**Background**

Small factories and warehouses still move pallets by hand truck through aisles too narrow for a forklift. A specialist maker of handling equipment wants to offer them, through its dealers, an autonomous indoor pallet carrier. It fetches a loaded pallet from a stand, takes it to another and sets it down. Dealers install and repair it with ordinary hand tools. It is a middle-priced product: cost matters, but not at the expense of safety.

**Goals**

- Carry 600 kg, pallet included. Raise or lower it within 10 s.
- Travel at 1.2 m/s, and stop within 1 m of detecting a person.
- Cross 10 mm steps and 35 mm gaps.
- Work 12 hours of mixed duty on one charge, and recharge without help. One person can change the battery without tools.
- Let a standing person read its state, give it orders, stop it and move it by hand. The handhold takes a push or pull of 400 N.

**Constraints**

- Pallets measure 1200 x 1000 mm and are entered along their 1000 mm side. The stand holds their underside 285 mm above the floor and leaves 650 mm between its legs. Keep at least 20 mm of air under the pallet on the way in, and over the stand on the way out.
- Unladen, it drives through aisles 700 mm wide.
- At most 1100 mm long, 1500 mm high and 125 kg.
- Dry indoor floors shared with people; ISO 3691-4 applies.
- 800 machines a year. The maker is a sheet-metal and machine builder that assembles by hand. The volume doesn't pay for press tools for large sheet parts, and welded frames must go together without fitting by eye.

# The design

## What 600 kg asks of a light machine

The pallet weighs 600 x 9.81 = 5.9 kN. With a machine of 112 kg the floor carries 7.0 kN. People need a screen and a handle at standing height, so something tall must stand clear of the pallet. I put a mast at the nose and let the machine back in. The 1000 mm pallet then lies with its middle 122 mm behind the drive axle. I size for the load there, and also for a load right over the axle.

## Under the pallet, not in front of it

| Choice | Option | At the brief's limits | Result |
|---|---|---|---|
| Carrying | Forks and counterweight | 600 kg x 0.5 m = 300 kg m to balance; 125 kg x 0.55 m gives 69 | tips |
| | Pallet-truck forks | 1000 mm of fork leaves 100 mm for drive, battery and handle | too long |
| | Lifting deck over the base | the load stands between the wheels | chosen |
| Lifting | Upright screws on the bed | nut 50 + stroke 60 + bearings 22 = 132 mm; there is room for 117 | too high |
| | Lying screws and links | all of it fits under the lowered deck | chosen |

The deck stands 255 mm high when down and 315 when up, 30 mm either side of the stand's 285.

## A deck that rises straight

Each corner has 160 mm links. A ball nut pushes their feet along, and 80 mm links tie their midpoints to a fixed seat, so the top pivot rises in a straight line. From 25 to 53 degrees it rises 160 x (sin 53 - sin 25) = 60 mm. One motor turns all four screws through a worm gearbox and two bevel gearboxes, which keeps the corners in step.

The links are weakest at the bottom. Load and deck need 6.1 kN. The motor gives 1.27 N m x 25 x 0.56 (losses) x 2π/0.005 m x tan 25 = 10 kN.

With the pallet's middle 122 mm behind the axle, the rear pair takes 74%, or 2.24 kN a corner. That puts 2.24 / tan 25 = 4.8 kN on a rear screw, which is rated at 15.2, and 1.7 on a front one. The difference of 3.1 kN goes into the bed through two 5 mm spring pins under each bevel gearbox, at 1.5 kN each of 8.8. Two guide columns take side loads only. The motor's 2 N m brake holds the deck without power, as the load brings at most 13.1 kN x 0.005 m / (2π x 25) = 0.42 N m to it.

## Keeping the drive wheels on the floor

Drive wheels fixed between casters would hang free over a hollow. So each drive wheel shares a rocker with the front caster on its side, pivoted 125 mm ahead of the axle. The caster's swivel is 193 mm beyond the pivot, so the wheel takes about 193/318 = 61% of the pivot's load, and grip grows with payload. The swing gives the wheel about 12 mm against the plane of the casters.

- **Drive:** 23 N m rated at each 140 mm wheel gives 2 x 23 / 0.07 = 657 N. Rolling takes about 105 N (1.5%), which leaves 0.78 m/s².
- **Braking:** 1.2 m/s² needs 712 x 1.2 x 0.07 / 2 = 30 N m a wheel; the peak is 69.
- **Reducer:** a load over the axle puts about 2.5 kN on a pivot and 1.5 on its wheel. The 20:1 hub reducer bears 3.5 kN radially and 80 N m.

All three motors are the same 400 W servo with a spring brake, so a dealer stocks one.

## Frame, mast and skin

A 6 mm bed carries everything. Rails stand on it, and keels below it run out to the mast. With 400 N at the end of the handlebar, 161 mm outside the mast, the 22 x 4 tube sees 64.4 N m / 874 mm³ = 74 MPa, against a yield of 235. At the foot the 394 N m put about 3.9 kN on each of the two more heavily loaded M8 screws.

| Pieces | Material | Process | What it asks of the shape |
|---|---|---|---|
| Bed, rails, walls, lugs | S355 | laser, bend, weld, powder coat | tabs locate lugs, rails, keels, cross member and bulkhead; threads are made in a jig |
| Rocker arms | S355, 12 mm | laser, then machined bores | one zero for pilot bore and screw holes |
| Links | S355, 8 and 6 mm | laser, ream | bush seats reamed in one jig |
| Nut blocks, top seats | C45 | mill | cut from bar, trunnions in one piece with the nut block |
| Wheel hubs, tyres | 6061-T6, TPU | turn, overmould | grooves and flutes hold the tyre |
| Covers, head shells | PC-ABS | injection mould | 1 degree of draft, 3 and 2.5 mm walls |
| Mast | 6063-T6 | extrude, saw, drill | screw ports in the section |
| Mast foot | A356 | gravity die cast | channel open to the front, with a 6 mm back and 13 mm sides |
| Bumpers, bellows, grips | EPDM | rubber mould | bellows stripped off its core |

Nose and tail share the bumper and band, and left and right share the guards, turned by half a turn, so one tool or program serves both.

## Seeing, stopping and wiring

Two safety lidars stand at opposite corners. Three stop buttons, two bumpers and the lidars feed a bought safety controller. On a stop the wheel drive brakes by its ramp; at standstill, or after 1 s at most, the controller removes motor torque, brake supply and contactor. The brakes can be released from the handlebar for 30 s at a time.

Battery, drives, computer, casters, gearboxes and ball screws are bought. The main circuit is 6 mm² wire. Motor leads are tied down beside the rocker pivots, where the swing moves them least. The mast's loom runs inside it. There are no hoses.

## Building and servicing it

1. Weld and coat the frame; fit tracks and link seats.
2. Build each bevel gearbox with its two screws on the bench, lower it in, then add the worm drive. Shims level each corner.
3. Fit electrics, rockers and wheels, then battery tray and wheel drive with their wiring.
4. Bolt on the mast and lay the main and mast looms, then fit covers, bumpers, bellows and deck.
5. Slide in the battery from the left.

Two thumb screws hold both door and pack.

## Check against the brief

- **600 kg:** the lift has the force. Frame strength is to be tested; I estimate at most 175 MPa against a yield of 355. It holds for a centred load only, and is missed for one off centre: 600 kg on one half of the pallet lies 300 mm out, beyond the tyre's edge at 237, and tips the machine. The four top pivots need load-measuring pins, so that the lift turns back before such a pallet leaves the stand; how far out the weight may lie is to be worked out for braking and turning, and so is the way in which the pins' leads follow the deck.
- **Lift in 10 s:** 60 / 12 = 5 s, plus a creep over the last 4 mm; to be tested.
- **Stand:** the width is met, with 500 mm in 650. The 30 mm of air both ways are 10 more than asked, but not shown under load: the sag of pallet, mat and frame is to be worked out and measured. The pallet's edge then lies only 7 mm from the mast, and the protective field used there, 600 wide, leaves 25 mm to each leg, so the accuracy of docking is to be tested.
- **700 mm aisle:** the machine fits, with 100 mm on each side. Its unladen protective field is 650 wide and leaves only 25, so driving without false stops is to be tested.
- **1.2 m/s:** met at 48 V, at 3270 of the motor's 3500 rpm; with a nearly empty battery to be tested.
- **Stop in 1 m:** 0.12 m of response + 0.6 m of braking = 0.72 m. To be tested, as it needs a grip of about 0.42 with the load in the pallet's middle.
- **10 mm step:** missed from rest with 600 kg, where I estimate 84 N m a wheel against 69. Rolling at 0.2 m/s or more: to be tested. After a halt at a step the computer backs off 0.2 m and takes a run. Reaching 0.2 m/s takes at least 0.2² / (2 x 0.78) = 0.026 m, but backing off can swing the casters round, and the other 0.17 m are there for them to swing back. Whether that is enough is to be tested too.
- **35 mm gap:** the smallest wheel, 80 mm, dips 4 mm; to be tested.
- **12 hours:** 1440 Wh / 12 = 120 W on average, of which the electronics can take some 80. To be tested, and at risk: driving loaded takes 105 N x 1.2 m/s = 126 W before losses, so the other 40 W allow it less than a third of the time. The duty's energy is to be worked out; if it needs more, the pack must grow or the electronics draw less.
- **Battery change:** met, with a 9.8 kg pack behind two thumb screws.
- **Recharging without help:** missed so far. The tail has its contacts, but the dock is still to be designed, with the travel of its contacts and the way it guides the tail onto them.
- **Screen and stop:** met, with a 10.1 inch touchscreen 1163 to 1325 mm above the floor and a stop button at 1350.
- **Moving by hand:** to be tested with a load, and possible only while the battery can feed the brakes. With a flat one it is missed: the mast needs an inlet where a portable 24 V pack feeds safety controller, wheel drive logic and brakes. Its place and wiring are to be worked out, as the mast's plug has one pin free of 16 where the inlet needs two, and the pack mustn't feed back into the power board.
- **400 N at the handle:** missed by the braked, empty machine, which could go over (see below). The bar holds; the mast's screwed joints and the cast foot are to be tested.
- **Size and mass:** met, 960 mm long, 1350 high, 112 kg; ballast may bring it to the full 125.
- **ISO 3691-4:** not met while the machine can tip as described here. After that is mended, the safety functions' performance levels and the measures for narrow aisles are to be worked out, and braking, detection and stability to be tested.
- **Tooling and welding:** large sheet parts need no press tools. Lugs, rails, keels, cross member and bulkhead locate themselves in slots of the bed with 0.1 mm of play each way, as without them they would be set by eye. For the rest of the frame the need is missed so far: walls, stays and the smaller parts need a welding jig, still to be designed.
- **Hand tools:** screws take hex keys of 2 to 6 mm, or a cross-head screwdriver at the head board, nuts and standoffs take spanners, pivots circlip pliers and spring pins a punch; a dealer's reach to them is to be tried.
- **Price:** not costed; parts, moulds and labour at 800 a year are to be added up before release.

Three more weak spots remain. The bumpers are only 7 mm thick and 30 mm off the floor, so they protect at a creep and the lidars do the rest. At the dock the tail has no field, so its bumper must be shown to stop the machine within its travel from 0.03 m/s. Pulled at the handle with more than about 145 N (an estimate), the braked, empty machine nods onto its buffers. At 400 N it could go right over: 400 x 1.11 = 444 N m, against 112 x 9.81 x 0.298 = 327 with its mass over the axle and the casters turned inward. A push as hard could send it over its tail, against 112 x 9.81 x 0.309 = 340. With all of the 13 kg still free as ballast in the base, 125 x 9.81 x 0.298 = 365 N m allow a handlebar at 0.91 m at most. It must sit well below that, and ahead of the mast, where the load can't crush the fingers; height and ballast are to be worked out and tried with that pull and push. And the drives could brake hard enough to lift the rear casters, so their ramp stays at 1.2 m/s².

## It can still tip, sideways and over either end

The model that follows doesn't yet have the load-measuring pins, the lower handlebar, the ballast or the inlet in the mast. All four hold up its release.

design.py (build123d, millimetres) builds the pieces and their assembly, and ends with product, the parts list, where each made piece names the folder of its shop programs. Its other words: bodies: what moves as one, the first standing still; joins: how the copies of a body hold; joints: a tree, each at 0 in the pose drawn; stops: copies that meet at the end of a range; loops: pins that close a linkage; couples: gears, screws, belts and cables; rolls: how it runs on the floor; springs: their two ends; order: each copy with the way it comes from, and how far; show: about six seconds of the product at work; along: threaded on before the wire is fixed; carries: the load of its use; yearly: how many are made in a year; spec: the ratings, loads, sizes and flows of such a product; drives: what moves each axis; tools: tool points with their payload; harnesses: wires and cables with their ends, holds and runs, cut to length. Part 1 of 5:

FILE: design.py
"""Autonomous 600 kg pallet carrier: differential drive on rockers, a deck on four straight-line linkages, and a mast with screen and handlebar."""
import functools
import math

from build123d import *


# The nose points to -y and the robot's left side is +x. The origin lies on the floor under the drive axle.
ADD, CUT, KEEP = Mode.ADD, Mode.SUBTRACT, Mode.INTERSECT
TOP, SIDE, FRONT = Plane.XY, Plane.YZ, Plane.XZ
UP, DOWN, LEFT, RIGHT, AHEAD, BEHIND = (0, 0, 1), (0, 0, -1), (1, 0, 0), (-1, 0, 0), (0, -1, 0), (0, 1, 0)
CLEAR = {3: 3.4, 4: 4.5, 5: 5.5, 6: 6.6, 8: 9}  # ISO 273 clearance holes
PITCH = {3: 0.5, 4: 0.7, 5: 0.8, 6: 1, 8: 1.25}  # ISO 261 coarse threads
LEAD_IN = 0.5
CLINCH_HOLE, WELD_NUT_HOLE, GROMMET_HOLE = 5.4, 10.5, 20  # for clinch nuts M4, DIN 929 weld nuts M8 and a 20 x 15 grommet


def sin(degrees):
    return math.sin(math.radians(degrees))


def cos(degrees):
    return math.cos(math.radians(degrees))


def tan(degrees):
    return math.tan(math.radians(degrees))


def pair(x, y=0):
    return [(x, y), (-x, y)]


def four(x, y, about=(0, 0)):
    return [(about[0] + i * x, about[1] + j * y) for i in (1, -1) for j in (-1, 1)]


def circle(d, count, start=0, about=(0, 0)):
    return [(about[0] + d / 2 * cos(start + 360 * k / count), about[1] + d / 2 * sin(start + 360 * k / count)) for k in range(count)]


def both_sides(points):
    return [*points, *[(-x, y) for x, y in reversed(points)]]


def shifted(points, by):
    return [(x + by[0], y + by[1]) for x, y in points]


# Covers of the base
HALF_W, HALF_L, SKIRT_Z, SHOULDER_Z, ROOF_Z = 243, 415, 30, 156, 172
NOSE_FLAT, CORNER_Y, CORNER_R = 160, 355, 28
SEAM_Y, SEAM_GAP, SEAM_DRAFT = 300, 0.6, 0.6
WALL, DRAFT = 3, 1
OPENING_X = 130  # the lift rises between the side covers
BAND_Z, BAND_END, BAND_T, BAND_SINK = (88, 154), 322, 2, 0.8
LAMP_Z, LAMP_LENS, CENTRE_LENS, LENS_T, LAMP_PITCH = 121, (60, 52), (26, 38), 1.6, (11, 9.5)
BUMPER_T, BUMPER_TOP, BUMPER_END = 7, 57, 256
BUMPER_SKIN, BUMPER_LIP, BUMPER_BOSS = 2, 1, 12.5  # the bumper is hollow, and rests on the cover with a lip above and below its switch
BUMPER_SCREW_Z, BUMPER_SHOULDER = 37, 3  # its bosses pass through the cover, so that the screws' heads lie 6 under its face
BUMPER_SCREWS, CORNER_SCREWS, FLANK_SCREW = pair(45, BUMPER_SCREW_Z), pair(132, BUMPER_SCREW_Z), (-312, BUMPER_SCREW_Z)
RIBBON_Z, RIBBON_PLUG, RIBBON_END = (45, 52), (25, 48.5), SEAM_Y + 2
RIBBON_T, RIBBON_TAPE, RIBBON_AIR = 2, 0.4, 1.5  # the bumper's rib stands clear of its switch, and works it after 2 of travel
ARCH = [(86, 29), (84, 112), (42, 150)]
STOP_Y, STOP_Z, STOP_X, CUP_D, CUP_T = 250, 95, 228, 44, 1.5
DOOR_Y, DOOR_TOP, DOOR_T, DOOR_SCREW = (98, 250), 146, 2.5, (45, 134)
PORT_Z, PORT_X, CONTACT_SCREW_X = 72, 70, 50  # dock contacts, cable socket and main switch in the tail
CORNER_ANGLE = math.degrees(math.atan2(HALF_L - CORNER_Y, HALF_W - 1 - NOSE_FLAT))
CORNER_MID = ((NOSE_FLAT + HALF_W - 1) / 2, (HALF_L + CORNER_Y) / 2)
LIDAR_AT, LIDAR_D, LIDAR_TOP, LIDAR_SCREWS = (165, 345), 40, 208, pair(20, 16)

# Welded frame
BED_Z, BED_T, BED_X, TONGUE_X = 120, 6, 228, 92
BED_TOP = BED_Z + BED_T
RAIL_X, KEEL_X, KEEL_Z, BULKHEAD_Y, WEB_T = 132, 56, 80, -230, 6
CROSS_MEMBER_Y, CROSS_MEMBER_Z = -88, 92
RAIL_TABS, KEEL_TABS, CROSS_TAB_X, BULKHEAD_TAB_X = (-40, 235), (-345, -200), 155, 115  # tabs like the lugs' locate these plates in the bed
WALL_SPACER, END_T, END_Z, WING_Z = 10, 3, (31, 146), 85
COVER_PLAY = 2.2  # between the welded frame and the covers' lower edge; their draft leaves 1.8 at the top of the rails
CORNER_RAIL_T, CORNER_RAIL_TOP, CORNER_RAIL_INSET = 4, 52, WALL + COVER_PLAY
END_INSET = CORNER_RAIL_INSET + WALL_SPACER
END_Y = HALF_L - END_INSET
LAMP_PLUG_Z = 106
COVER_X, COVER_YS, CUFF_SCREW, PILLAR = 172, (-228, -76, 76, 228), (85, 317), 40
COVER_SCREWS = [(s * COVER_X, y) for s in (1, -1) for y in COVER_YS]
LANE_X = 149  # cable lanes outside the rails
CABLE_DROPS = [(20, 44, pair(LANE_X + 2, -172)), (40, 24, [(-202, 106), (8, -305)]), (34, 24, [(45, 285)]), (20, 18, [(16, 382), (-208, 338), (205, -212), (200, 292)])]
DROP_R, BED_WINDOWS = 8, [(76, 156, [(0, 138)]), (38, 120, four(86, 120)), (26, 130, [(-208, -180)])]
STAY_YS, STAY_T, SILL_X, SILL_Z = (89, 283), 3, HALF_W - CORNER_RAIL_INSET, (33, 49)  # these back the side covers' skirts
STOP_BRACKET_SCREWS = [(208, -STOP_Y + y) for y in (-17, 17)]
SADDLE_T, SADDLE_SCREW = 2, 7  # looms under the bed hang on screwed saddles: x, y and the way to the screw
SADDLES = {"wheel supply": (-129, -200, BEHIND), "wheel control": (129, -200, BEHIND), "nose": (0, -350, BEHIND), "tail left": (194, 330, BEHIND), "safety": (46, 319, BEHIND),
           "tail": (46, 352, BEHIND), "tail right": (-194, 300, BEHIND), "pack": (-198, 205, BEHIND),
           "charging 1": (-181, 238, BEHIND), "charging 2": (-112, 266, LEFT), "charging 3": (-66, 300, BEHIND), "charging 4": (-66, 345, AHEAD)}
WALL_SADDLES = (100, 140)  # lead the lamps' wires over the front casters

# Drive wheels, rockers and casters
WHEEL_D, TYRE_T, WHEEL_X, WHEEL_W, HUB_CAP_D = 140, 8, 189, 48, 104
AXLE_Z = WHEEL_D / 2
HUB_FACE_X, HUB_WEB, HUB_PILOT, HUB_SCREWS, HUB_CAP_SCREWS = 220, 6, 30, circle(50, 6), circle(88, 3, 90)
HUB_INSIDE = [(110, 0), (108, 26), (98, HUB_FACE_X - WHEEL_X), (HUB_PILOT + 1, HUB_FACE_X - WHEEL_X), (HUB_PILOT, HUB_FACE_X - WHEEL_X + 0.5)]  # diameter, height
HUB_OUTSIDE = [(HUB_CAP_D + 1, WHEEL_W), (HUB_CAP_D + 1, WHEEL_W - 4), (68, WHEEL_W - 4), (68, HUB_FACE_X - WHEEL_X + HUB_WEB)]
# The pivot lies so far ahead, and so high, that the laden frame stays on its rear casters up to 2.2 m/s2, where the brakes give 1.6.
# The swing lets those rise and drop 12 from the casters' plane: a 10 mm step or hollow, or a change of grade of 7%.
ROCKER_X, ROCKER_T, ROCKER_HALF, ROCKER_SWING = 160, 12, 31, (-3.4, 3.2)
ROCKER_MID = ROCKER_X + ROCKER_T / 2
PIVOT_X, PIVOT_Y, PIVOT_Z, PIVOT_EAR = 156, -125, 88, 26
BOSS_D, BOSS_L, LUG_T, LUG_TAB, ROCKER_PIN_D, ROCKER_BUSH_D = 36, 38, 8, (20, 5), 20, 23
BUSH_FLANGE, PIVOT_SHIM = (ROCKER_BUSH_D - ROCKER_PIN_D) / 2, 1  # shims of 0.1 to 2 are picked to suit the welded fork
LUG_GAP = BOSS_L / 2 + BUSH_FLANGE + PIVOT_SHIM + 0.2
ROCKER_CLIP = LUG_GAP + LUG_T + 0.6
NOSE_BUFFER, NOSE_BUFFER_AT, WHEEL_BUFFER, WHEEL_BUFFER_AT = (30, 25), (ROCKER_MID, -212), (20, 10), (163, 26)
SPRING_AT, SPRING_SEAT_Z, SPRING_D, SPRING_WIRE, SPRING_COILS, SPRING_FREE = (177, -181), 89, 25, 3.2, 3, 40  # 310 N on the caster's end
HUB_RATIO, REDUCER_SCREWS = 20, four(40, 20)
TYRE_KEYS, TYRE_KEY = (12, 36), (6, 1.5)  # grooves of the rim that the tyre fills, and that hold it sideways
FLUTES, FLUTE_D, FLUTE_DEEP, FLUTE_L = 12, 10, 2.5, TYRE_KEYS[1]  # flutes across the rim take the peak torque at 1.2 MPa, without the bond
FLUTE_SPOTS = circle(WHEEL_D - 2 * (TYRE_T + FLUTE_DEEP) + FLUTE_D, FLUTES, 180 / FLUTES)
WELL_X, WELL_Y, WELL_Z, WELL_T = (180, 236), 82, (32, 155), 2  # the wheel's housing, and its cut-out in the bed
WELL_R, WELL_LEDGE, WELL_SCREWS = 5, (13, 86), [(173, -36), (173, 36)]
CASTER_AT, CASTER_TRAIL = {-1: (150, -318), 1: (132, 329)}, 20  # front (-1) and rear
CASTER_D, CASTER_H = {-1: 80, 1: 100}, {-1: 100, 1: BED_Z}  # the front casters carry less, and swing up under the nose wall
CASTER_PLATE, CASTER_SCREWS, PAD_T, PAD_ROOT = (88, 68), four(35, 25), 10, -260
SERVO_SQUARE, SERVO_PILOT, SERVO_SHAFT, SERVO_SCREWS = 60, 50, 14, circle(70, 4, 45)  # 60 mm servo flange
SERVO_LEAD, BRAKE_LEAD, ENCODER_LEAD = (12, -34, -76), (-12, -33, -99), (0, -32, -122)
SERVO_TORQUE, SERVO_RPM, SERVO_TOP_RPM = 1.27, 3000, 3500

# Lift: four Scott-Russell linkages; distances run from the axle toward each end
SCREW_X, SCREW_Z, LEAD = 82, 157, 5
LINK, LINK_W, LONG_T, SHORT_T, LINK_ANGLE, STROKE = 160, 28, 8, 6, 53, 60
SEAT_U, PIN_D, BUSH_D = 250, 12, 14
FOOT_U, RISE = SEAT_U - LINK * cos(LINK_ANGLE), LINK * sin(LINK_ANGLE)
BLOCK, TAPPED = (45, 40, 50), 14
SEAT_W, SEAT_H, SEAT_FROM, SEAT_TO, SEAT_SCREWS = 30, 50, 216, 276, (224, 267)
TOP_SEAT_L, TOP_SEAT_H, TOP_SEAT_SCREW = 44, 38, 14
LONG_X, SHORT_X = BLOCK[0] / 2 + 1.1, SEAT_W / 2 + 1.1  # a bush's flange and 0.1 of play lie inside each link
LONG_CLIP, SHORT_CLIP = LONG_X + LONG_T + 0.2, SHORT_X + SHORT_T + 0.2  # room for the plate's tolerance
ROLLER_D, ROLLER_W = 30, 12  # LR5001
TRUNNION_CLIP, TRACK_X = LONG_CLIP + ROLLER_W + 0.1, LONG_CLIP + ROLLER_W / 2
TRACK_U, TRACK_L, TRACK_H, TRACK_SCREW = 129, 110, SCREW_Z - ROLLER_D / 2 - BED_TOP, 47
NUT_D, NUT_FLANGE, NUT_L, NUT_PCD = 36, 58, 40, 47  # DIN 69051 flanged nut 20 x 5
NUT_SCREWS, NUT_FLOAT = circle(NUT_PCD, 2, 45), 0.75  # the nut floats in its block, so that the tracks put no side load on the screw
BEVEL, BEVEL_PILOT, BEVEL_FOOT_X, THRUST_SCREWS = 62, 36, 37, four(26, 20)
BEVEL_FEET, BEVEL_PINS, BEVEL_PIN_D = four(BEVEL_FOOT_X, 23), pair(BEVEL_FOOT_X), 5  # spring pins take the difference of front and rear thrust into the bed
BED_PINS = [p for centre in pair(SCREW_X) for p in shifted(BEVEL_PINS, centre)]
THRUST_SIZE, THRUST_U, THRUST_BEARING, THRUST_CAP_T = (65, 55), 42, (15, 35, 11), 4  # a pair of 7202 B
THRUST_LIP, THRUST_NIP = (29, 4), 0.3  # the outer rings stand proud of their seat, and the cap clamps them
SHOULDER_U, SHIM_T = THRUST_U + 2 * THRUST_BEARING[2], 1.5
LEVEL_SHIM = 1  # each corner is levelled in place by a slotted shim of 1 to 2.5 behind its thrust housing; the thinnest keeps the screw's shoulder off the hollow shaft
HOUSING_U = BEVEL / 2 + LEVEL_SHIM
SCREW_END, STOP_D, STOP_RING_T, STOP_WASHER_T = 181, 28, 5, 6  # each nut meets a buffer on its own screw, past the working height
NUT_OVER = SCREW_END - STOP_RING_T - (FOOT_U - BLOCK[1] / 2 + NUT_L)
WORM_RATIO, WORM_OFFSET, WORM_FACE, WORM_FEET = 25, 30, 52, four(20, 32)
# Two Oldham couplings take up 0.75 of offset between the three gearboxes.
COUPLING_D, COUPLING_FLANGE, COUPLING_PLAY, TONGUE, STUB_L, KEY_L = 36, 3, 0.2, (8, 4.5), 20, 16
COUPLING_X = (32, SCREW_X - BEVEL / 2 - 1)
STUB_D, TONGUE_PLAY = SERVO_SHAFT - 0.02, 0.06
DISC_D, DISC_T = COUPLING_D - 1, COUPLING_X[1] - COUPLING_X[0] - 2 * (COUPLING_FLANGE + COUPLING_PLAY)
POST_Y, POST_D, POST_H, POST_BORE, POST_SCREWS, COLUMN_D, GUIDE_BUSH = 254, 44, 110, 28, circle(36, 4, 45), 20, (23, 25)
COLUMN_PLAY, COLUMN_THREAD, COLLAR_D = 0.06, 17, POST_BORE - 2
COLLAR_TOP = POST_H - GUIDE_BUSH[1] - 4  # the collar only keeps the column in its post
LIMIT_ZS, LIMIT_GAP = (COLLAR_TOP - 4 - STROKE, COLLAR_TOP - 4), 0.8  # the switches see the collar 4 before each end; the drive then creeps at reduced current
LIMIT_DEEP = (POST_D - COLLAR_D) / 2 - LIMIT_GAP

# Deck, bellows and guards
DECK_Z, MAT_T, PAN_T, PAN_R, PAN_DEEP = 315, 4, 4, 4, 47
DECK_X, DECK_FRONT, DECK_REAR, DECK_CORNER, NOTCH = 232, -405, 405, (64, 45), (100, -322)  # the skirt stays 25 from mast and lidars
CARRIER, CARRIER_T, CARRIER_DEEP, CARRIER_RIB_Y = (130, 283), 4, 28, 75
CARRIER_Z = DECK_Z - MAT_T - PAN_T
DOUBLER_T, DOUBLER_H, DOUBLER_LEG = 3, 34, 25
DECK_SCREWS = [p for u in (-TOP_SEAT_SCREW, TOP_SEAT_SCREW) for p in four(SCREW_X, SEAT_U + u)]
DECK_THREADS = four(104, 130)  # M8 for top modules
MAT_R, MAT_HOLE, MAT_HOLES = 6, 17, [*DECK_SCREWS, *DECK_THREADS, (0, -POST_Y), (0, POST_Y)]
PLEATS, PLEAT_PITCH, PLEAT_DEEP, BELLOWS_T, CUFF, CUFF_T = 4, 26, 20, 2.5, (180, 325), 2.5
SLEEVE_D, SLEEVE_L = 7, 2  # the bellows' screws clamp through sleeves, which squeeze the rubber by a fifth
COLLAR_Z, STRIP_Y, STRIP_T = CARRIER_Z - 19, 140, 2
GUARD, GUARD_TOP = [(160, 255), (160, -304), (120, -330)], 242
GUARD_T, GUARD_LAP, GUARD_GAP, GUARD_RETURN = 1.5, 4, 2, (156, -309)
GUARD_LINE = [*GUARD, (GUARD[-1][0], GUARD_RETURN[1])]

# Battery and electrics
TRAY_X, TRAY_Z, TRAY_T, TRAY_SCREWS = -170, 31, 2, [*pair(147, DOOR_Y[0] - 14), *pair(147, DOOR_Y[1] + 14)]
BATTERY_Y, BATTERY_H = sum(DOOR_Y) / 2, 81
TRAY_FLARE, TRAY_GUIDE, TRAY_GUIDE_Y, TRAY_GUIDE_MITRE = (11, 4), (8, 4), 34, 60
SOCKET_AT = (135, 62)
FUSE_AT, FUSE, FUSE_SUNK = (61, BATTERY_H / 2), (9, 29, 22), 16  # ISO 8820-3 maxi blade fuse, in the face of the pack
FUSE_BLADE, FUSE_BLADES, FUSE_JAWS = (0.8, 8, 12.7), [(0, -8), (0, 8)], 0.7  # the blades spread the holder's spring jaws
MINI_FUSE, MINI_SUNK, MINI_BLADE, MINI_BLADES = (3.8, 11, 9), 5, (0.8, 2.8, 7.5), [(0, -4), (0, 4)]  # ISO 8820-3 mini blade fuses guard each thin 48 V wire at its source
AUX_FUSE_AT, PRECHARGE_FUSE_AT, LIFT_DRIVE_H = (-FUSE_AT[0], FUSE_AT[1]), (32, 14), 35
BUS_AT, STUD_PITCH, BLOCK_EARS = (-190, 160), 36, [(0, -32), (0, 32)]
SAFETY_AT, SAFETY_L, SAFETY_EARS = (-27, 342), 60, [(0, -29), (0, 29)]
RESISTOR_AT, RESISTOR_L, RESISTOR_EARS = (0, -190), 65, [(18.5, 17.5), (-18.5, -17.5)]
CONTACTOR_AT, CONTACTOR_EARS = (-206, 287), [(0, -31), (0, 31)]
LIFT_DRIVE_AT, LIFT_DRIVE_EARS = (-55, 349), four(50, 20)
WHEEL_DRIVE_Y, WHEEL_DRIVE_FEET, BELLY_T, BELLY_SCREWS = -188, four(80, 25), 3, [*pair(40, 62), *pair(100, 62)]
LEDGE_Y, LEDGE_Z = -98, 58  # the motors' leads are tied to the belly plate beside the rockers' pivots
COMPUTER_Y, COMPUTER_FEET = -100, four(20, 42)
SPEAKER_AT, SPEAKER_EARS = (202, -150), [(0, -31), (0, 31)]
PCB_T, PCB_R, PCB_HOLE, PCB_LIFT = 1.6, 2, 3.2, 5
POWER_BOARD, POWER_AT, POWER_HOLES = (100, 72), (74, 334), four(45, 31)
POWER_PASSAGE = ((CUFF_SCREW[0] - POWER_AT[0], CUFF_SCREW[1] - POWER_AT[1]), 11)  # for a pillar of the tail cover
MOTION_BOARD, MOTION_AT, MOTION_HOLES = (54, 104), (188, 154), four(22, 47)
LAMP_BOARD, LAMP_HOLES, CENTRE_BOARD, CENTRE_HOLES = (76, 54), [(-33, 14), (33, -14)], (48, 44), pair(19, -10)
HEAD_BOARD, HEAD_BOARD_X, HEAD_HOLES = (48, 36), -44, pair(19)

# Sockets of the bought units: plug, middle of the mouth, way out and row of the pins
MOUTHS = {"XT90": (21.4, 10.4, 10), "XT30": (10.6, 5.6, 6), "Mega-Fit 2x2": (13.1, 13.4, 11), "JST GH 8": (11.6, 4.6, 3), "USB-C": (8.4, 2.6, 6.5), "RJ45": (12, 7, 13),
          **{f"Micro-Fit 2x{n}": (3 * n + 1.3, 7.3, 6) for n in (3, 6, 8, 9, 10)}, **{f"JST PH {n}": (2 * n + 2.2, 4.9, 4.5) for n in (2, 4, 8)}}
BULLETS = {"XT90": (4.5, 5.5), "XT30": (2, 2.5)}  # diameter and half pitch of the pins
WHEEL_LEADS = {"motor": ("Mega-Fit 2x2", SERVO_LEAD), "brake": ("JST PH 2", BRAKE_LEAD), "encoder": ("Micro-Fit 2x3", ENCODER_LEAD)}
WHEEL_PORTS = {"supply": ("XT90", (-95, 0, 19), RIGHT, BEHIND), "control": ("Micro-Fit 2x9", (95, -12, 19), LEFT, BEHIND), "resistor": ("XT30", (0, 35, 28), BEHIND, LEFT),
               **{f"{side} {name}": (by, (s * (ROCKER_X + lead[2]), 35, 28), BEHIND, LEFT) for side, s in (("left", 1), ("right", -1)) for name, (by, lead) in WHEEL_LEADS.items()}}
LIFT_PORTS = {"supply": ("XT90", (-44, 0, 24), RIGHT, BEHIND), "control": ("Micro-Fit 2x6", (44, -13, 22), LEFT, BEHIND), "motor": ("Mega-Fit 2x2", (30, -26, 14), AHEAD, LEFT),
              "encoder": ("Micro-Fit 2x3", (12, -26, 12), AHEAD, LEFT), "limits": ("JST PH 8", (-9, -26, 12), AHEAD, LEFT)}
SAFETY_PORTS = {name: (f"Micro-Fit 2x{n}", (SAFETY_L / 2, 0, 12 + 14 * k), LEFT, BEHIND) for k, (name, n) in enumerate((("fields", 9), ("inputs", 10), ("outputs", 8)))}
COMPUTER_PORTS = {"supply": ("Micro-Fit 2x3", (18, -52, 14), AHEAD, LEFT), "front scan": ("RJ45", (-18, -52, 18), AHEAD, LEFT), "rear scan": ("RJ45", (18, -52, 34), AHEAD, LEFT),
                  **{k: ("USB-C", (0, -52, 13 + 11 * k), AHEAD, LEFT) for k in range(4)}}
AERIAL_JACKS, ANTENNA, ANTENNA_DEEP = [(-18, 40), (-18, 54)], (40, 10, 1), 33
LIDAR_PORT, SCAN_LEAD = ("JST GH 8", (8, 22, 8), BEHIND, LEFT), ("lead", (-8, 22, 8), BEHIND, LEFT)
COIL_PORT, SPEAKER_PORT = ("JST PH 4", (0, 25, 14), BEHIND, LEFT), ("JST PH 2", (-22, 0, 12), RIGHT, BEHIND)
CAMERA_PORT, PROJECTOR_PORT, SCREEN_PORT = ("USB-C", (0, 0, 0), DOWN, LEFT), ("JST PH 2", (0, 0, 0), DOWN, LEFT), ("USB-C", (0, 0, -13), DOWN, LEFT)
STOP_TABS = four(3.5, 4)

# Mast
MAST_W, MAST_D, MAST_R, MAST_T, MAST_Y, MAST_Z = 150, 70, 20, 3, -420, (400, 1318)
MAST_PORTS = four(44, 22)  # M6 screw ports of the extrusion
FOOT_T, FOOT_SIDE, FOOT_FLANGE, FOOT_DRAFT, CHEEK = 6, 13, 13, 2, (70, -440)
FOOT_BACK, FOOT_RIM, KNEE_Z = -328, -394, (215, 250)
FOOT_SCREWS, FOOT_PADS, CHIN_Z, CHIN_PAD = four(42, 18, (0, -364)), [*pair(28, 332), *pair(28, 377)], 205, 356
BROW = [(174, 422), (205, 441), (240, 461), (270, 474), (298, 480), (320, 478), (340, 472), (360, 464), (380, 458), (400, 455)]  # height, reach ahead
SCOOP_W, SCOOP_TOP, SCOOP_R, SCOOP_ANGLE, SHELL_T = 104, 298, 30, 20, 2.5
CAMERA_Z, CAMERA_WINDOW, CAMERA_SCREW_X = 356, (88, 24), 35
SENSOR_Y, SENSOR_BEND_Z, SENSOR_DEEP, PROJECTOR_DOWN, DEPTH_DOWN = -439, 312, 19, 20, 68
BAR_Z, BAR_D, BAR_HALF, GRIP_D, GRIP_L, BAR_SCREW_X = 1110, 22, 240, 30, 125, MAST_PORTS[0][0]
GRIP_SEAM, GRIP_SEAM_R = GRIP_L - 10, 0.7  # a groove sets off the grip's end cap
BAR_T, GRIP_BORE, POD_LEAD_Z = 4, BAR_D - 0.5, 1082
HEAD_Z, HEAD_W, CAP_TOP, HEIGHT = (1132, 1322.5), 160, 1340, 1350
NECK_Z, SCREEN_CABLE_Z, SCREEN_PLATE_T = 1232, 1226, 5
HEAD_SCREWS, SCREEN_SCREWS = four(BAR_SCREW_X, 60, (0, NECK_Z)), four(28, 30, (0, NECK_Z))
BUTTON_Z, BUTTON_D, STEM_D, STEM_L, TOP_STOP_X, STOP_RISE = 1231, 35, 30, 36, 42, 21
SCREEN, SCREEN_R, SCREEN_DEEP, SCREEN_TILT, SCREEN_FOOT = (255, 172), 14, 18, 20, (-538, 1163)
NECK_W, NECK_FROM, NECK_DRAFT = 100, 12, 1.5
GLASS_T, DISPLAY = 1.5, (229, 149)  # 10.1 inch panel
SCREEN_RIM, GLASS_PLAY, GLASS_SUNK, DISPLAY_SCREWS = 1.2, 0.8, 0.2, four(100, 60)

# The load
PALLET, PALLET_Y, REEL_D, REEL_H, REEL_ROWS = (1200, 1000, 150), 122, 380, 285, (-180, 330)
FORK_AT, FORK_W, FORK_H, FORK_Z, PALLET_SINK = (255, 230), (290, 240), 90, 70, 5


# Features: each is one sketch, and one extrusion or revolve in the piece being built.
def at(origin, z=UP, x=None):
    return Location(Plane(origin, x_dir=x, z_dir=z))


def outline(points, plane=TOP, r=0):
    """A closed outline whose corners are rounded by r, or by a list of radii."""
    with BuildSketch(plane) as sketch:
        turn = sum(a[0] * b[1] - a[1] * b[0] for a, b in zip(points, [*points[1:], points[0]]))
        Polygon(*(points if turn > 0 else points[::-1]), align=None)
        for point, radius in zip(points, r if isinstance(r, list) else [r] * len(points)):
            if radius:
                fillet(sketch.vertices().sort_by_distance((*point, 0))[0], radius)
    return sketch.sketch


def slab(points, start, end, plane=TOP, r=0, mode=ADD, taper=0):
    extrude(outline(points, plane.offset(start), r), end - start, taper=taper, mode=mode)


def pad(w, h, start, end, spots=((0, 0),), plane=TOP, r=0, mode=ADD, taper=0):
    with BuildSketch(plane.offset(start)) as sketch:
        with Locations(*spots):
            RectangleRounded(w, h, r) if r else Rectangle(w, h)
    extrude(sketch.sketch, end - start, taper=taper, mode=mode)


def rod(d, start, end, spots=((0, 0),), plane=TOP, mode=ADD, taper=0):
    with BuildSketch(plane.offset(start)) as sketch:
        with Locations(*spots):
            Circle(d / 2)
    extrude(sketch.sketch, end - start, taper=taper, mode=mode)


def bore(d, start, end, spots=((0, 0),), plane=TOP, taper=0):
    rod(d, start, end, spots, plane, CUT, taper)


def eye(d, start, end, spots=((0, 0),), plane=TOP, mouths=2):
    """An H7 bore with a lead-in chamfer at its start, or at both ends."""
    bore(d, start, end, spots, plane)
    for mouth, far in ((start, end), (end, start))[:mouths]:
        bore(d + 2 * LEAD_IN, mouth, mouth + math.copysign(2 * LEAD_IN, far - mouth), spots, plane, 45)


def turned(profile, plane=TOP, r=0, mode=ADD):
    """Revolves (diameter, height) points about the plane's normal."""
    section = Plane(plane.origin, x_dir=plane.x_dir, z_dir=-plane.y_dir)
    revolve(outline([(d / 2, z) for d, z in profile], section, r), Axis(plane.origin, plane.z_dir), mode=mode)


def beside(path, by):
    """The line that runs parallel to a path, on its left."""
    ways = [(Vector(b) - Vector(a)).normalized() for a, b in zip(path, path[1:])]
    normals = [Vector(-w.Y, w.X) for w in (ways[0], *ways, ways[-1])]
    return [tuple(Vector(p) + (m + n) * (by / (1 + m.dot(n))))[:2] for p, m, n in zip(path, normals, normals[1:])]


def folded(path, t, r, start, end, plane=TOP):
    """Sheet of thickness t on the left of a path, bent to the inside radius r, or to a list of radii."""
    lefts = [(Vector(b) - Vector(a)).cross(Vector(c) - Vector(b)).Z > 0 for a, b, c in zip(path, path[1:], path[2:])]
    bends = list(zip(lefts, r if isinstance(r, list) else [r] * len(lefts)))
    radii = [0, *[inside + t * left for left, inside in bends], 0, 0, *[inside + t * (not left) for left, inside in reversed(bends)], 0]
    slab([*path, *beside(path, t)[::-1]], start, end, plane, radii)


def skirt(a, b, deep, t, r):
    """A flange bent down from the edge a-b of a sheet whose top lies at z = 0, left of that edge."""
    way = Vector(b) - Vector(a)
    plane = Plane(b, x_dir=(way.Y, -way.X, 0), z_dir=-way)
    folded([(r + t, -deep), (r + t, 0), (-10, 0)], t, r, 0.3, way.length - 0.3, plane)


# Covers of the base. The tail's pieces are drawn like the nose's, and turned round.
@functools.cache
def hull(inset=0.0):
    """The base's outer form, or the form that lies so far inside it."""
    quarter = [(0, -HALF_L), (NOSE_FLAT, -HALF_L), (HALF_W - 1, -CORNER_Y), (HALF_W, 5 - SEAM_Y), (HALF_W, 0)]
    quarter = beside(quarter, inset)[1:-1]
    radii = [CORNER_R - inset, CORNER_R - inset, 0]
    shoulder = SHOULDER_Z - inset * tan(22.5)
    with BuildPart() as form:
        slab(both_sides([*quarter, *[(x, -y) for x, y in quarter[::-1]]]), SKIRT_Z, shoulder, r=(radii + radii[::-1]) * 2, taper=DRAFT)
        extrude(form.faces().sort_by(Axis.Z)[-1], ROOF_Z - inset - shoulder, taper=45)
    return form.part


def seam(y):
    return [(y, SKIRT_Z - 1), (y + (ROOF_Z - SKIRT_Z) * tan(SEAM_DRAFT), ROOF_Z + 1)]


def band_outline(gap=0.0):
    low, high, lean = BAND_Z[0] + gap, BAND_Z[1] - gap, (HALF_L + 5 - BAND_END) * tan(DRAFT)
    return [(-HALF_L - 5, low), (-BAND_END - gap, low + lean), (-BAND_END - gap, high - lean), (-HALF_L - 5, high)]


def lamp_face(side, inset, lean=0):
    """The plane of a lamp at the nose (side 1, 0 or -1), so far inside the cover's lower edge; its normal points out."""
    foot = Pos(side * CORNER_MID[0], -CORNER_MID[1] if side else -HALF_L, SKIRT_Z) * Rot(0, 0, side * CORNER_ANGLE)
    return Plane(foot * Pos(0, inset, 0) * Rot(90 - lean, 0, 0) * Pos(0, LAMP_Z - SKIRT_Z, 0))


def lamp_windows(margin, inset):
    for side, (w, h) in ((1, LAMP_LENS), (0, CENTRE_LENS), (-1, LAMP_LENS)):
        face = lamp_face(side, inset, DRAFT)
        across = w * cos(side * CORNER_ANGLE) + BAND_T * abs(sin(side * CORNER_ANGLE))
        pad(across + 2 * margin, h + 2 * margin, CORNER_Y, HALF_L + 5, [(face.origin.X, LAMP_Z)], FRONT, 1, CUT)


def boss_notch(spot, start, end, plane, mode=CUT):
    """Lets a boss of the bumper through the cover's lower edge."""
    half = BUMPER_BOSS / 2 + 1.5
    slab(shifted(both_sides([(half + 0.5, -9), (half, half)]), spot), start, end, plane, [0, 6, 6, 0], mode)


def end_cover(nose):
    outer, recess, inner = hull(), hull(BAND_SINK), hull(WALL)
    with BuildPart() as seat:
        slab(band_outline(), -HALF_W - 5, HALF_W + 5, SIDE)
        add(recess, mode=CUT)
    with BuildPart() as cover:
        add(outer)
        add(inner, mode=CUT)
        slab([(-y, z) for y, z in (*seam(SEAM_Y), *seam(HALF_L + 5)[::-1])], -HALF_W - 5, HALF_W + 5, SIDE, mode=KEEP)
        add(seat.part, mode=CUT)
        lamp_windows(-3, 2)
        bosses = pair(CUFF_SCREW[0], -CUFF_SCREW[1])
        rod(9, BED_TOP + PILLAR, ROOF_Z - 1, bosses)
        bore(CLEAR[4], BED_TOP, ROOF_Z, bosses)
        for spot in BUMPER_SCREWS + CORNER_SCREWS:
            boss_notch(spot, END_Y, HALF_L, FRONT)
        boss_notch(FLANK_SCREW, -HALF_W, HALF_W, SIDE)
        bore(12, END_Y, HALF_L, [RIBBON_PLUG], FRONT)
        bore(LIDAR_D + 4, SHOULDER_Z + 10, ROOF_Z, [(-LIDAR_AT[0], -LIDAR_AT[1])])
        if nose:
            slab(both_sides([(MAST_W / 2 + 1, FOOT_RIM - 1), (MAST_W / 2 + 1, -SEAM_Y)]), SHOULDER_Z + 10, ROOF_Z, mode=CUT)
        else:
            pad(2 * CONTACT_SCREW_X - 12, 20, END_Y, HALF_L, [(0, PORT_Z)], FRONT, 3, CUT)
            bore(22, END_Y, HALF_L, pair(PORT_X, PORT_Z), FRONT)
    return cover.part


def make_nose_cover():
    return end_cover(True)


def make_tail_cover():
    return end_cover(False)


def door_outline(gap=0.0):
    half, lean = (DOOR_Y[1] - DOOR_Y[0]) / 2 + TRAY_FLARE[1] - gap, (DOOR_TOP - SKIRT_Z) * tan(SEAM_DRAFT)
    return both_sides([(half + lean, SKIRT_Z), (half, DOOR_TOP - gap)])


def side_cover(door):
    outer, inner = hull(), hull(WALL)
    with BuildPart() as cover:
        add(outer)
        add(inner, mode=CUT)
        slab(both_sides(seam(SEAM_Y - SEAM_GAP)), OPENING_X, HALF_W + 5, SIDE, mode=KEEP)
        slab(both_sides(ARCH), BED_X, HALF_W + 5, SIDE, [0, 20, 20, 20, 20, 0], CUT)
        bore(CUP_D + 2, BED_X, HALF_W, [(-STOP_Y, STOP_Z)], SIDE)
        bosses = [(COVER_X, y) for y in COVER_YS]
        rod(9, BED_TOP + PILLAR, ROOF_Z - 1, bosses)
        bore(CLEAR[4], BED_TOP, ROOF_Z, bosses)
        if door:
            slab(shifted(door_outline(), (BATTERY_Y, 0)), BED_X, HALF_W + 5, SIDE, [0, 6, 6, 0], CUT)
    return cover.part


def make_left_cover():
    return side_cover(True)


def make_right_cover():
    return side_cover(False)


def make_battery_door():
    """Its bosses bear on the battery's tab at z = 0."""
    face = HALF_W - 1 - BED_X - 3
    with BuildPart() as door:
        slab(door_outline(0.6), face - DOOR_T, face, r=[2, 5.4, 5.4, 2], taper=DRAFT)
        rod(9, face - 1, 0, pair(*DOOR_SCREW), taper=DRAFT)
        pad(120, 1.6, face - 1, 0.2, [(0, 45), (0, 105)], taper=0.6)
        bore(CLEAR[4] + 0.3, 0, face, pair(*DOOR_SCREW), taper=0.6)
    return door.part


def make_band():
    outer, inner = hull(BAND_SINK - BAND_T), hull(BAND_SINK)
    with BuildPart() as band:
        add(outer)
        add(inner, mode=CUT)
        slab(band_outline(0.3), -HALF_W - 5, HALF_W + 5, SIDE, mode=KEEP)
        lamp_windows(0.4, BAND_SINK - BAND_T / 2)
    return band.part


def make_lamp_lens():
    with BuildPart() as lens:
        pad(*LAMP_LENS, 0, LENS_T, r=2, taper=DRAFT)
        with BuildSketch(TOP.offset(LENS_T)):
            with GridLocations(*LAMP_PITCH, 5, 5):
                Rectangle(LAMP_PITCH[0] - 3, LAMP_PITCH[1] - 3)
        extrude(amount=0.8, taper=10)
    return lens.part


def make_centre_lens():
    with BuildPart() as lens:
        pad(*CENTRE_LENS, 0, BAND_T, r=2, taper=DRAFT)
    return lens.part


@functools.cache
def bumper_form(inset=0.0):
    """The bumper's outer form, or the room inside it, which is open below."""
    outer, nose, top, end = hull(inset - BUMPER_T), -HALF_L - 2 * BUMPER_T, BUMPER_TOP - inset, -BUMPER_END - inset
    with BuildPart() as form:
        add(outer)
        split(bisect_by=TOP.offset(BUMPER_TOP - 4 - 0.4 * inset), keep=Keep.BOTTOM)
        extrude(form.faces().sort_by(Axis.Z)[-1], 4 - 0.6 * inset, taper=45)
        slab([(nose, SKIRT_Z), (end, SKIRT_Z), (end, 44 - inset), (end - 16, top), (nose, top)], -260, 260, SIDE, mode=KEEP)
    return form.part


def bumper_seats():
    """Where the bumper's screws bear: on two standoffs of the end wall, and on the corner rails."""
    front = [Plane((x, CORNER_RAIL_INSET - HALF_L, z), LEFT, AHEAD) for x, z in BUMPER_SCREWS + CORNER_SCREWS]
    return front + [Plane((s * (HALF_W - 1 - CORNER_RAIL_INSET), *FLANK_SCREW), BEHIND, (s, 0, 0)) for s in (1, -1)]


def bumper_bosses(d, start, end, mode):
    for seat in bumper_seats():
        rod(d, start, end, plane=seat, mode=mode)


def make_bumper():
    """A soft skin whose one rib presses the ribbon switch, and then folds over."""
    outer, room, crest, cover = bumper_form(), bumper_form(BUMPER_SKIN), hull(-RIBBON_TAPE - RIBBON_T - RIBBON_AIR), hull()
    wide, through = 2 * (HALF_W + BUMPER_T), CORNER_RAIL_INSET + 2 * BUMPER_T
    with BuildPart() as rib:
        pad(wide, BUMPER_SKIN, RIBBON_END, HALF_L + BUMPER_T, [(0, RIBBON_PLUG[1])], FRONT)
        add(crest, mode=CUT)
    with BuildPart() as hollow:
        add(room)
        split(bisect_by=TOP.offset(SKIRT_Z + BUMPER_LIP))
        add(rib.part, mode=CUT)
    with BuildPart() as bumper:
        add(outer)
        add(hollow.part, mode=CUT)
        add(cover, mode=CUT)
        bumper_bosses(BUMPER_BOSS, 0, CORNER_RAIL_INSET + BUMPER_T - 0.5, ADD)
        bumper_bosses(CLEAR[5], 0, through, CUT)
        bumper_bosses(9.5, BUMPER_SHOULDER, through, CUT)
    return bumper.part


def make_ribbon_switch():
    """Drawn with its tape."""
    outer, inner = hull(-RIBBON_TAPE - RIBBON_T), hull()
    with BuildPart() as ribbon:
        add(outer)
        add(inner, mode=CUT)
        pad(2 * (HALF_W + BUMPER_T), RIBBON_Z[1] - RIBBON_Z[0], RIBBON_END, HALF_L + 5, [(0, RIBBON_PLUG[1])], FRONT, mode=KEEP)
        pad(7, 5, HALF_L - 6, HALF_L + 1, [RIBBON_PLUG], FRONT)
    return ribbon.part


def make_stop_cup():
    deep = HALF_W - 1 - STOP_X
    with BuildPart() as cup:
        turned([(16.2, 0), (16.2, -CUP_T), (CUP_D - 5, -CUP_T), (CUP_D, deep), (CUP_D - 2 * CUP_T, deep), (CUP_D - 7.5, 0)], r=[0, 0, 2.5, 0, 0, 1])
    return cup.part


def make_stop_bracket():
    face = STOP_X - CUP_T
    with BuildPart() as bracket:
        folded([(face, STOP_Z - 18), (face, BED_Z), (199, BED_Z)], 2, 2, STOP_Y - 26, STOP_Y + 26, FRONT)
        bore(16.2, face - 2, face, [(-STOP_Y, STOP_Z)], SIDE)
        bore(CLEAR[4], BED_Z - 2, BED_Z, STOP_BRACKET_SCREWS)
    return bracket.part


# The welded frame
def end_line(inset):
    return beside(both_sides([(-HALF_W + 1, -CORNER_Y), (-NOSE_FLAT, -HALF_L)]), inset)


def make_bed():
    end = END_Y - END_T
    corner = -end_line(END_INSET + END_T)[1][0]
    edge = [(TONGUE_X, -end), (TONGUE_X, -276), (138, -276), (142, -238), (190, -238), (202, -290), (BED_X, -290),
            (BED_X, -WELL_Y), (WELL_X[0], -WELL_Y), (WELL_X[0], WELL_Y), (BED_X, WELL_Y), (BED_X, end - (BED_X - corner) * tan(CORNER_ANGLE)), (corner, end)]
    threads = {
        3: [*shifted(POWER_HOLES, POWER_AT), *shifted(MOTION_HOLES, MOTION_AT), *[(x + SADDLE_SCREW * way[0], y + SADDLE_SCREW * way[1]) for x, y, way in SADDLES.values()]],
        4: [*COVER_SCREWS, *four(*CUFF_SCREW), *pair(*SPRING_AT), *[(s * x, s * y) for s in (1, -1) for x, y in STOP_BRACKET_SCREWS + WELL_SCREWS],
            *shifted(SAFETY_EARS, SAFETY_AT), *shifted([(x, -y) for x, y in RESISTOR_EARS], RESISTOR_AT),
            *shifted(BLOCK_EARS, BUS_AT), *shifted(CONTACTOR_EARS, CONTACTOR_AT), *shifted(LIFT_DRIVE_EARS, LIFT_DRIVE_AT), *shifted(SPEAKER_EARS, SPEAKER_AT)],
        5: [*TRAY_SCREWS, *[p for s in (1, -1) for p in shifted(BEVEL_FEET, (s * SCREW_X, 0))], *[p for c in four(SCREW_X, TRACK_U) for p in four(TRACK_X, TRACK_SCREW, c)]],
        6: pair(*WHEEL_BUFFER_AT),
        8: [*pair(*NOSE_BUFFER_AT), *[p for c in pair(*CASTER_AT[1]) for p in shifted(CASTER_SCREWS, c)]],
    }
    passing = {
        4: shifted(COMPUTER_FEET, (0, COMPUTER_Y)),
        5: [p for s in (1, -1) for p in shifted(POST_SCREWS, (0, s * POST_Y))],
        6: [*WORM_FEET, *[p for u in SEAT_SCREWS for p in four(SCREW_X, u)]],
        8: FOOT_SCREWS,
    }
    with BuildPart() as bed:
        slab(both_sides(edge), 0, BED_T, r=[5, 12, *[5] * (2 * len(edge) - 4), 12, 5])
        for d, spots in threads.items():
            bore(d, 0, BED_T, spots)
        for d, spots in passing.items():
            bore(CLEAR[d], 0, BED_T, spots)
        bore(8, 0, BED_T, four(SCREW_X, SEAT_U))  # spring pins of the bottom seats
        bore(BEVEL_PIN_D, 0, BED_T, BED_PINS)  # spring pins of the bevel gearboxes
        pad(LUG_T + 0.2, LUG_TAB[0] + 0.2, 0, BED_T, [p for s in (1, -1) for p in pair(PIVOT_X + s * (LUG_GAP + LUG_T / 2), PIVOT_Y)], mode=CUT)
        for x, tabs in ((RAIL_X, RAIL_TABS), (KEEL_X, KEEL_TABS)):
            pad(WEB_T + 0.2, LUG_TAB[0] + 0.2, 0, BED_T, [p for y in tabs for p in pair(x + WEB_T / 2, y)], mode=CUT)
        for x, y, t in ((CROSS_TAB_X, CROSS_MEMBER_Y, LUG_T), (BULKHEAD_TAB_X, BULKHEAD_Y, WEB_T)):
            pad(LUG_TAB[0] + 0.2, t + 0.2, 0, BED_T, pair(x, y - t / 2), mode=CUT)
        for w, long, spots in CABLE_DROPS:
            pad(w, long, 0, BED_T, spots, r=DROP_R, mode=CUT)
        for w, long, spots in BED_WINDOWS:
            pad(w, long, 0, BED_T, spots, r=12, mode=CUT)
    return bed.part


def make_rail():
    with BuildPart() as rail:
        slab([(-274, 0), (372, 0), (372, 17), (326, 17), (312, 24), (276, 24), (256, 42), (-274, 42)], 0, WEB_T, r=[0, 0, 4, 10, 10, 10, 10, 4])
        pad(LUG_TAB[0], 2 * LUG_TAB[1], 0, WEB_T, [(y, 0) for y in RAIL_TABS])
    return rail.part


def make_keel():
    nose, tail = END_T - END_Y, CROSS_MEMBER_Y - LUG_T
    with BuildPart() as keel:
        slab([(nose, KEEL_Z), (-200, KEEL_Z), (tail, CROSS_MEMBER_Z), (tail, BED_Z), (nose + 20, BED_Z), (nose + 20, 96), (nose, 96)], 0, WEB_T, r=[0, 20, 0, 0, 0, 6, 0])
        pad(LUG_TAB[0], 2 * LUG_TAB[1], 0, WEB_T, [(y, BED_Z) for y in KEEL_TABS])
    return keel.part


def make_bulkhead():
    with BuildPart() as bulkhead:
        slab(both_sides([(112, 48), (RAIL_X + WEB_T, 96), (RAIL_X + WEB_T, BED_Z)]), 0, WEB_T, r=[8, 8, 0, 0, 8, 8])
        pad(WEB_T + 0.2, BED_Z - KEEL_Z, 0, WEB_T, pair(KEEL_X + WEB_T / 2, (BED_Z + KEEL_Z) / 2), mode=CUT)
        pad(44, 26, 0, WEB_T, [(0, 100)], r=10, mode=CUT)
        pad(LUG_TAB[0], 2 * LUG_TAB[1], 0, WEB_T, pair(BULKHEAD_TAB_X, BED_Z))
        bore(5, 0, WEB_T, BELLY_SCREWS)
    return bulkhead.part


def end_wall(nose):
    line = end_line(END_INSET)
    wing = tuple(Vector(line[0]) + (Vector(line[1]) - Vector(line[0])).normalized() * 10)[:2]
    with BuildPart() as wall:
        folded(both_sides([wing, line[1]]), END_T, END_T, WING_Z, END_Z[1])
        slab(both_sides([(88, END_Z[0]), (98, WING_Z)]), END_Y - END_T, END_Y, FRONT)
        for side in (1, 0, -1):
            face = lamp_face(side, END_INSET)
            bore(3, -END_T, 0, LAMP_HOLES if side else CENTRE_HOLES, face)
            pad(18, 14, -END_T, 0, [(0, LAMP_PLUG_Z - LAMP_Z)], face, 3, CUT)
        bore(CLINCH_HOLE, END_Y - END_T, END_Y, BUMPER_SCREWS, FRONT)
        bore(14, END_Y - END_T, END_Y, [RIBBON_PLUG], FRONT)
        if nose:
            bore(3, END_Y - END_T, END_Y, [p for x in WALL_SADDLES for p in pair(x - SADDLE_SCREW, LAMP_PLUG_Z)], FRONT)
        else:
            bore(16.2, END_Y - END_T, END_Y, pair(PORT_X, PORT_Z) + pair(22, PORT_Z), FRONT)
            bore(CLINCH_HOLE, END_Y - END_T, END_Y, pair(CONTACT_SCREW_X, PORT_Z), FRONT)
    return wall.part


def make_nose_wall():
    return end_wall(True)


def make_tail_wall():
    return end_wall(False)


def make_lidar_shelf():
    """Lies on a wing of the end wall, toward -y; the lidar's axis is the origin."""
    face = lamp_face(1, END_INSET)
    reach = (face.origin - Vector(LIDAR_AT[0], -LIDAR_AT[1], LAMP_Z)).dot(face.z_dir)
    with BuildPart() as shelf:
        slab(both_sides([(27, -reach), (27, 22)]), 0, END_T, r=4)
        bore(3, 0, END_T, LIDAR_SCREWS)
    return shelf.part

def make_pivot_lug():
    """The pivot is the origin; a tab locates the lug in the bed."""
    top, (tab, high) = BED_Z - PIVOT_Z, LUG_TAB
    back = CROSS_MEMBER_Y - LUG_T - PIVOT_Y
    with BuildPart() as lug:
        slab([(-20, -20), (back, -20), (back, top), (-20, top)], 0, LUG_T, r=[18, 18, 0, 0])
        pad(tab, 2 * high, 0, LUG_T, [(0, top)])
        eye(ROCKER_PIN_D, 0, LUG_T)
    return lug.part


def make_cross_member():
    """Ties the four pivot lugs and both keels."""
    end = PIVOT_X + LUG_GAP + LUG_T
    with BuildPart() as member:
        slab(both_sides([(end, CROSS_MEMBER_Z), (end, BED_Z)]), 0, LUG_T)
        pad(LUG_TAB[0], 2 * LUG_TAB[1], 0, LUG_T, pair(CROSS_TAB_X, BED_Z))
    return member.part


def make_corner_rail():
    """Backs the bumper from the end wall round the corner to the first skirt stay; it is tapped for both hands."""
    line = beside([(0, -HALF_L), (NOSE_FLAT, -HALF_L), (HALF_W - 1, -CORNER_Y), (HALF_W - 1, -STAY_YS[1] - STAY_T / 2)], CORNER_RAIL_INSET)
    t, r = CORNER_RAIL_T, 8 * CORNER_RAIL_T
    with BuildPart() as rail:
        folded([(60, -END_Y - t), (86, -END_Y - t), (110, line[0][1]), *line[1:]], t, [t, t, r, r], END_Z[0], CORNER_RAIL_TOP)
        for z in (BUMPER_SCREW_Z, END_Z[0] + CORNER_RAIL_TOP - BUMPER_SCREW_Z):
            bore(4, END_Y, HALF_L, [(CORNER_SCREWS[0][0], z)], FRONT)
            bore(4, BED_X, HALF_W, [(FLANK_SCREW[0], z)], SIDE)
    return rail.part


def make_tray_guide():
    """Keeps the pack level and clear of the screw heads under the bed."""
    w, t = TRAY_GUIDE
    with BuildPart() as guide:
        slab([(TRAY_X + 10, 0), (TRAY_X + 10, -t), (BED_X - t * tan(TRAY_GUIDE_MITRE), -t), (BED_X, 0)], -w / 2, w / 2, FRONT)
    return guide.part


def make_door_bar():
    with BuildPart() as bar:
        pad(2 * DOOR_SCREW[0] + 20, 2 * (DOOR_SCREW[1] - BED_TOP), 0, PAD_T)
        bore(4, 0, PAD_T, pair(DOOR_SCREW[0]))
    return bar.part


def make_skirt_stay():
    with BuildPart() as stay:
        slab([(BED_X - 20, BED_Z), (SILL_X - 12, SILL_Z[0]), (SILL_X, SILL_Z[0]), (SILL_X, SILL_Z[1] + 4), (BED_X, BED_Z)], 0, STAY_T, r=[0, 3, 0, 10, 0])
    return stay.part


def make_sill():
    with BuildPart() as sill:
        pad(STAY_YS[1] - STAY_YS[0] - STAY_T, SILL_Z[1] - SILL_Z[0], 0, STAY_T)
    return sill.part


def make_battery_tray():
    near, far = DOOR_Y[0] - TRAY_T, DOOR_Y[1] + TRAY_T
    throat, flare = BED_X - TRAY_FLARE[0], TRAY_FLARE[1]
    with BuildPart() as tray:
        folded([(near, BED_Z - 6), (near, TRAY_Z), (far, TRAY_Z), (far, BED_Z - 6)], TRAY_T, 2, TRAY_X + 5, throat - 3, SIDE)
        folded([(throat - 6, TRAY_Z), (throat, TRAY_Z), (BED_X, TRAY_Z - flare)], TRAY_T, 2, 4 - DOOR_Y[1], -4 - DOOR_Y[0], FRONT)  # the mouth flares
        folded([(throat - 6, near), (throat, near), (BED_X, near - flare)], TRAY_T, 2, TRAY_Z + 6, BED_Z - 6)
        folded([(BED_X, far + flare), (throat, far), (throat - 6, far)], TRAY_T, 2, TRAY_Z + 6, BED_Z - 6)
        for x in (-164, 126):  # the tabs that it hangs by
            folded([(near - 22, BED_Z - TRAY_T), (near, BED_Z - TRAY_T), (near, BED_Z - 10)], TRAY_T, 2, x, x + 38, SIDE)
            folded([(far, BED_Z - 10), (far, BED_Z - TRAY_T), (far + 22, BED_Z - TRAY_T)], TRAY_T, 2, x, x + 38, SIDE)
        folded([(TRAY_X - TRAY_T, 86), (TRAY_X - TRAY_T, TRAY_Z), (TRAY_X + 10, TRAY_Z)], TRAY_T, 2, 4 - DOOR_Y[1], -4 - DOOR_Y[0], FRONT)
        bore(CLEAR[5], BED_Z - TRAY_T, BED_Z, TRAY_SCREWS)
        pad(37, 19, TRAY_X - TRAY_T, TRAY_X, [SOCKET_AT], SIDE, 2, CUT)
        bore(CLINCH_HOLE, TRAY_X - TRAY_T, TRAY_X, shifted(pair(25), SOCKET_AT), SIDE)
        vents = (-88, 32, 152)
        pad(96, 96, TRAY_Z, TRAY_Z + TRAY_T, [(x, BATTERY_Y) for x in vents], r=16, mode=CUT)
        pad(96, 44, -far, -near, [(x, 70) for x in vents], FRONT, 16, CUT)
    return tray.part


def make_belly_plate():
    face, riser, ledge = BULKHEAD_Y - WEB_T - BELLY_T, LEDGE_Y - 14, LEDGE_Z - BELLY_T
    with BuildPart() as plate:
        folded([(face, 72), (face, TRAY_Z), (riser, TRAY_Z), (riser, ledge), (LEDGE_Y + 10, ledge)], BELLY_T, 4, -112, 112, SIDE)
        bore(CLEAR[5], -face - BELLY_T, -face, BELLY_SCREWS, FRONT)
        bore(CLEAR[4], TRAY_Z, TRAY_Z + BELLY_T, shifted(WHEEL_DRIVE_FEET, (0, WHEEL_DRIVE_Y)))
    return plate.part


# Rockers and wheels
def make_rocker_arm():
    """The wheel's axis is the origin; toward -x the arm forks over the caster's pad, and runs on as its rib."""
    h, seat, low = ROCKER_HALF, SPRING_SEAT_Z - WEB_T - AXLE_Z, CASTER_H[-1] - AXLE_Z
    high, crown = low + PAD_T, PIVOT_Z + PIVOT_EAR - AXLE_Z
    ear = [(PIVOT_Y + PIVOT_EAR, seat, 4), (PIVOT_Y + PIVOT_EAR, crown, PIVOT_EAR - 1), (PIVOT_Y - PIVOT_EAR, crown, PIVOT_EAR - 1), (PIVOT_Y - PIVOT_EAR, seat, 4)]
    back = [(50, h, 12), (-50, h, 8), (-75, seat, 20), *ear, (-234, seat, 8), (-252, high + 20, 12), (-280, high + 20, 20), (-313, high + 9, 40), (-335, high + 3, 0)]
    jaws = [(-335, high, 0), (PAD_ROOT, high, 0), (PAD_ROOT, low - 0.2, 0), (-280, low - 0.2, 0)]
    belly = [(-280, low - 14, 4), (-260, low - 32, 20), (-240, -h, 20), (50, -h, 12)]
    corners = back + jaws + belly
    with BuildPart() as arm:
        slab([(x, y) for x, y, _ in corners], 0, ROCKER_T, r=[r for _, _, r in corners])
        eye(SERVO_PILOT, 0, ROCKER_T)
        bore(BOSS_D + 0.2, 0, ROCKER_T, [(PIVOT_Y, PIVOT_Z - AXLE_Z)])
        bore(5, 0, ROCKER_T, SERVO_SCREWS)
        bore(CLEAR[6], 0, ROCKER_T, REDUCER_SCREWS)
    return arm.part


def make_rocker_pad():
    x, y = (size / 2 for size in CASTER_PLATE)
    arm, root = ROCKER_MID - CASTER_AT[-1][0], PAD_ROOT - CASTER_AT[-1][1]
    with BuildPart() as plate:
        slab([(-x, -y), (x, -y), (x, y), (arm + 15, root), (arm - 15, root), (arm - 23, y), (-x, y)], 0, PAD_T, r=[9, 9, 20, 5, 5, 8, 9])
        bore(8, 0, PAD_T, CASTER_SCREWS)
    return plate.part


def make_spring_seat():
    """Lies on the rocker arm under the spring and the nose buffer."""
    with BuildPart() as plate:
        slab([(151, -228), (181, -228), (191, -192), (191, -167), (ROCKER_X, -167), (151, -202)], 0, WEB_T, r=5)
        bore(4, 0, WEB_T, [SPRING_AT])
    return plate.part


def make_rocker_spring():
    return ring(SPRING_D - 2 * SPRING_WIRE, SPRING_D, BED_Z - SPRING_SEAT_Z)


def make_rocker_boss():
    with BuildPart() as boss:
        rod(BOSS_D, 0, BOSS_L)
        bore(ROCKER_BUSH_D, 0, BOSS_L)  # H7 seat of the 20 x 23 bushes
        chamfer(boss.edges().filter_by(GeomType.CIRCLE), 0.5)
    return boss.part


CIRCLIPS = {12: (11.5, 1, 1.8, 3.3), 20: (19, 1.2, 2.6, 4)}  # DIN 471: groove, thickness, ring's width, lug


def grooved_end(d, clip):
    """Profile of a pin from its circlip groove to its end."""
    groove, wide, shaft, end = CIRCLIPS[d][0], CIRCLIPS[d][1] + 0.1, d - 0.04, math.ceil(clip + 2.9)
    return [(shaft, clip), (groove, clip), (groove, clip + wide), (shaft, clip + wide), (shaft, end - 0.6), (shaft - 1.2, end), (0, end)]


def grooved_pin(d, clip):
    half = grooved_end(d, clip)
    with BuildPart() as pin:
        turned([*[(x, -z) for x, z in half[::-1]], *half])
    return pin.part


def make_rocker_pin():
    return grooved_pin(ROCKER_PIN_D, ROCKER_CLIP)


def keyed_rim():
    rim, (wide, deep) = WHEEL_D - 2 * TYRE_T, TYRE_KEY
    groove = [(rim, -wide / 2), (rim - 2 * deep, -wide / 2), (rim - 2 * deep, wide / 2), (rim, wide / 2)]
    return [(rim, 0), *[p for z in TYRE_KEYS for p in shifted(groove, (0, z))], (rim, WHEEL_W)]


def make_wheel_hub():
    """Its inner rim lies at z = 0."""
    web = HUB_FACE_X - WHEEL_X
    with BuildPart() as hub:
        turned([*keyed_rim(), *HUB_OUTSIDE, (HUB_PILOT, web + HUB_WEB), *HUB_INSIDE[::-1]])
        bore(CLEAR[6], web, web + HUB_WEB, HUB_SCREWS)
        bore(3, web, WHEEL_W, HUB_CAP_SCREWS)
        bore(FLUTE_D, 0, FLUTE_L, FLUTE_SPOTS)
    return hub.part


def make_tyre():
    seat = keyed_rim()[::-1]
    with BuildPart() as keys:
        rod(FLUTE_D, 0, FLUTE_L, FLUTE_SPOTS)
        rod(WHEEL_D - 2 * TYRE_T + 2, 0, FLUTE_L, mode=KEEP)
    with BuildPart() as tyre:
        turned([(WHEEL_D, 0), (WHEEL_D, WHEEL_W), *seat], r=[5, 5, *[0] * len(seat)])
        add(keys.part)
    return tyre.part
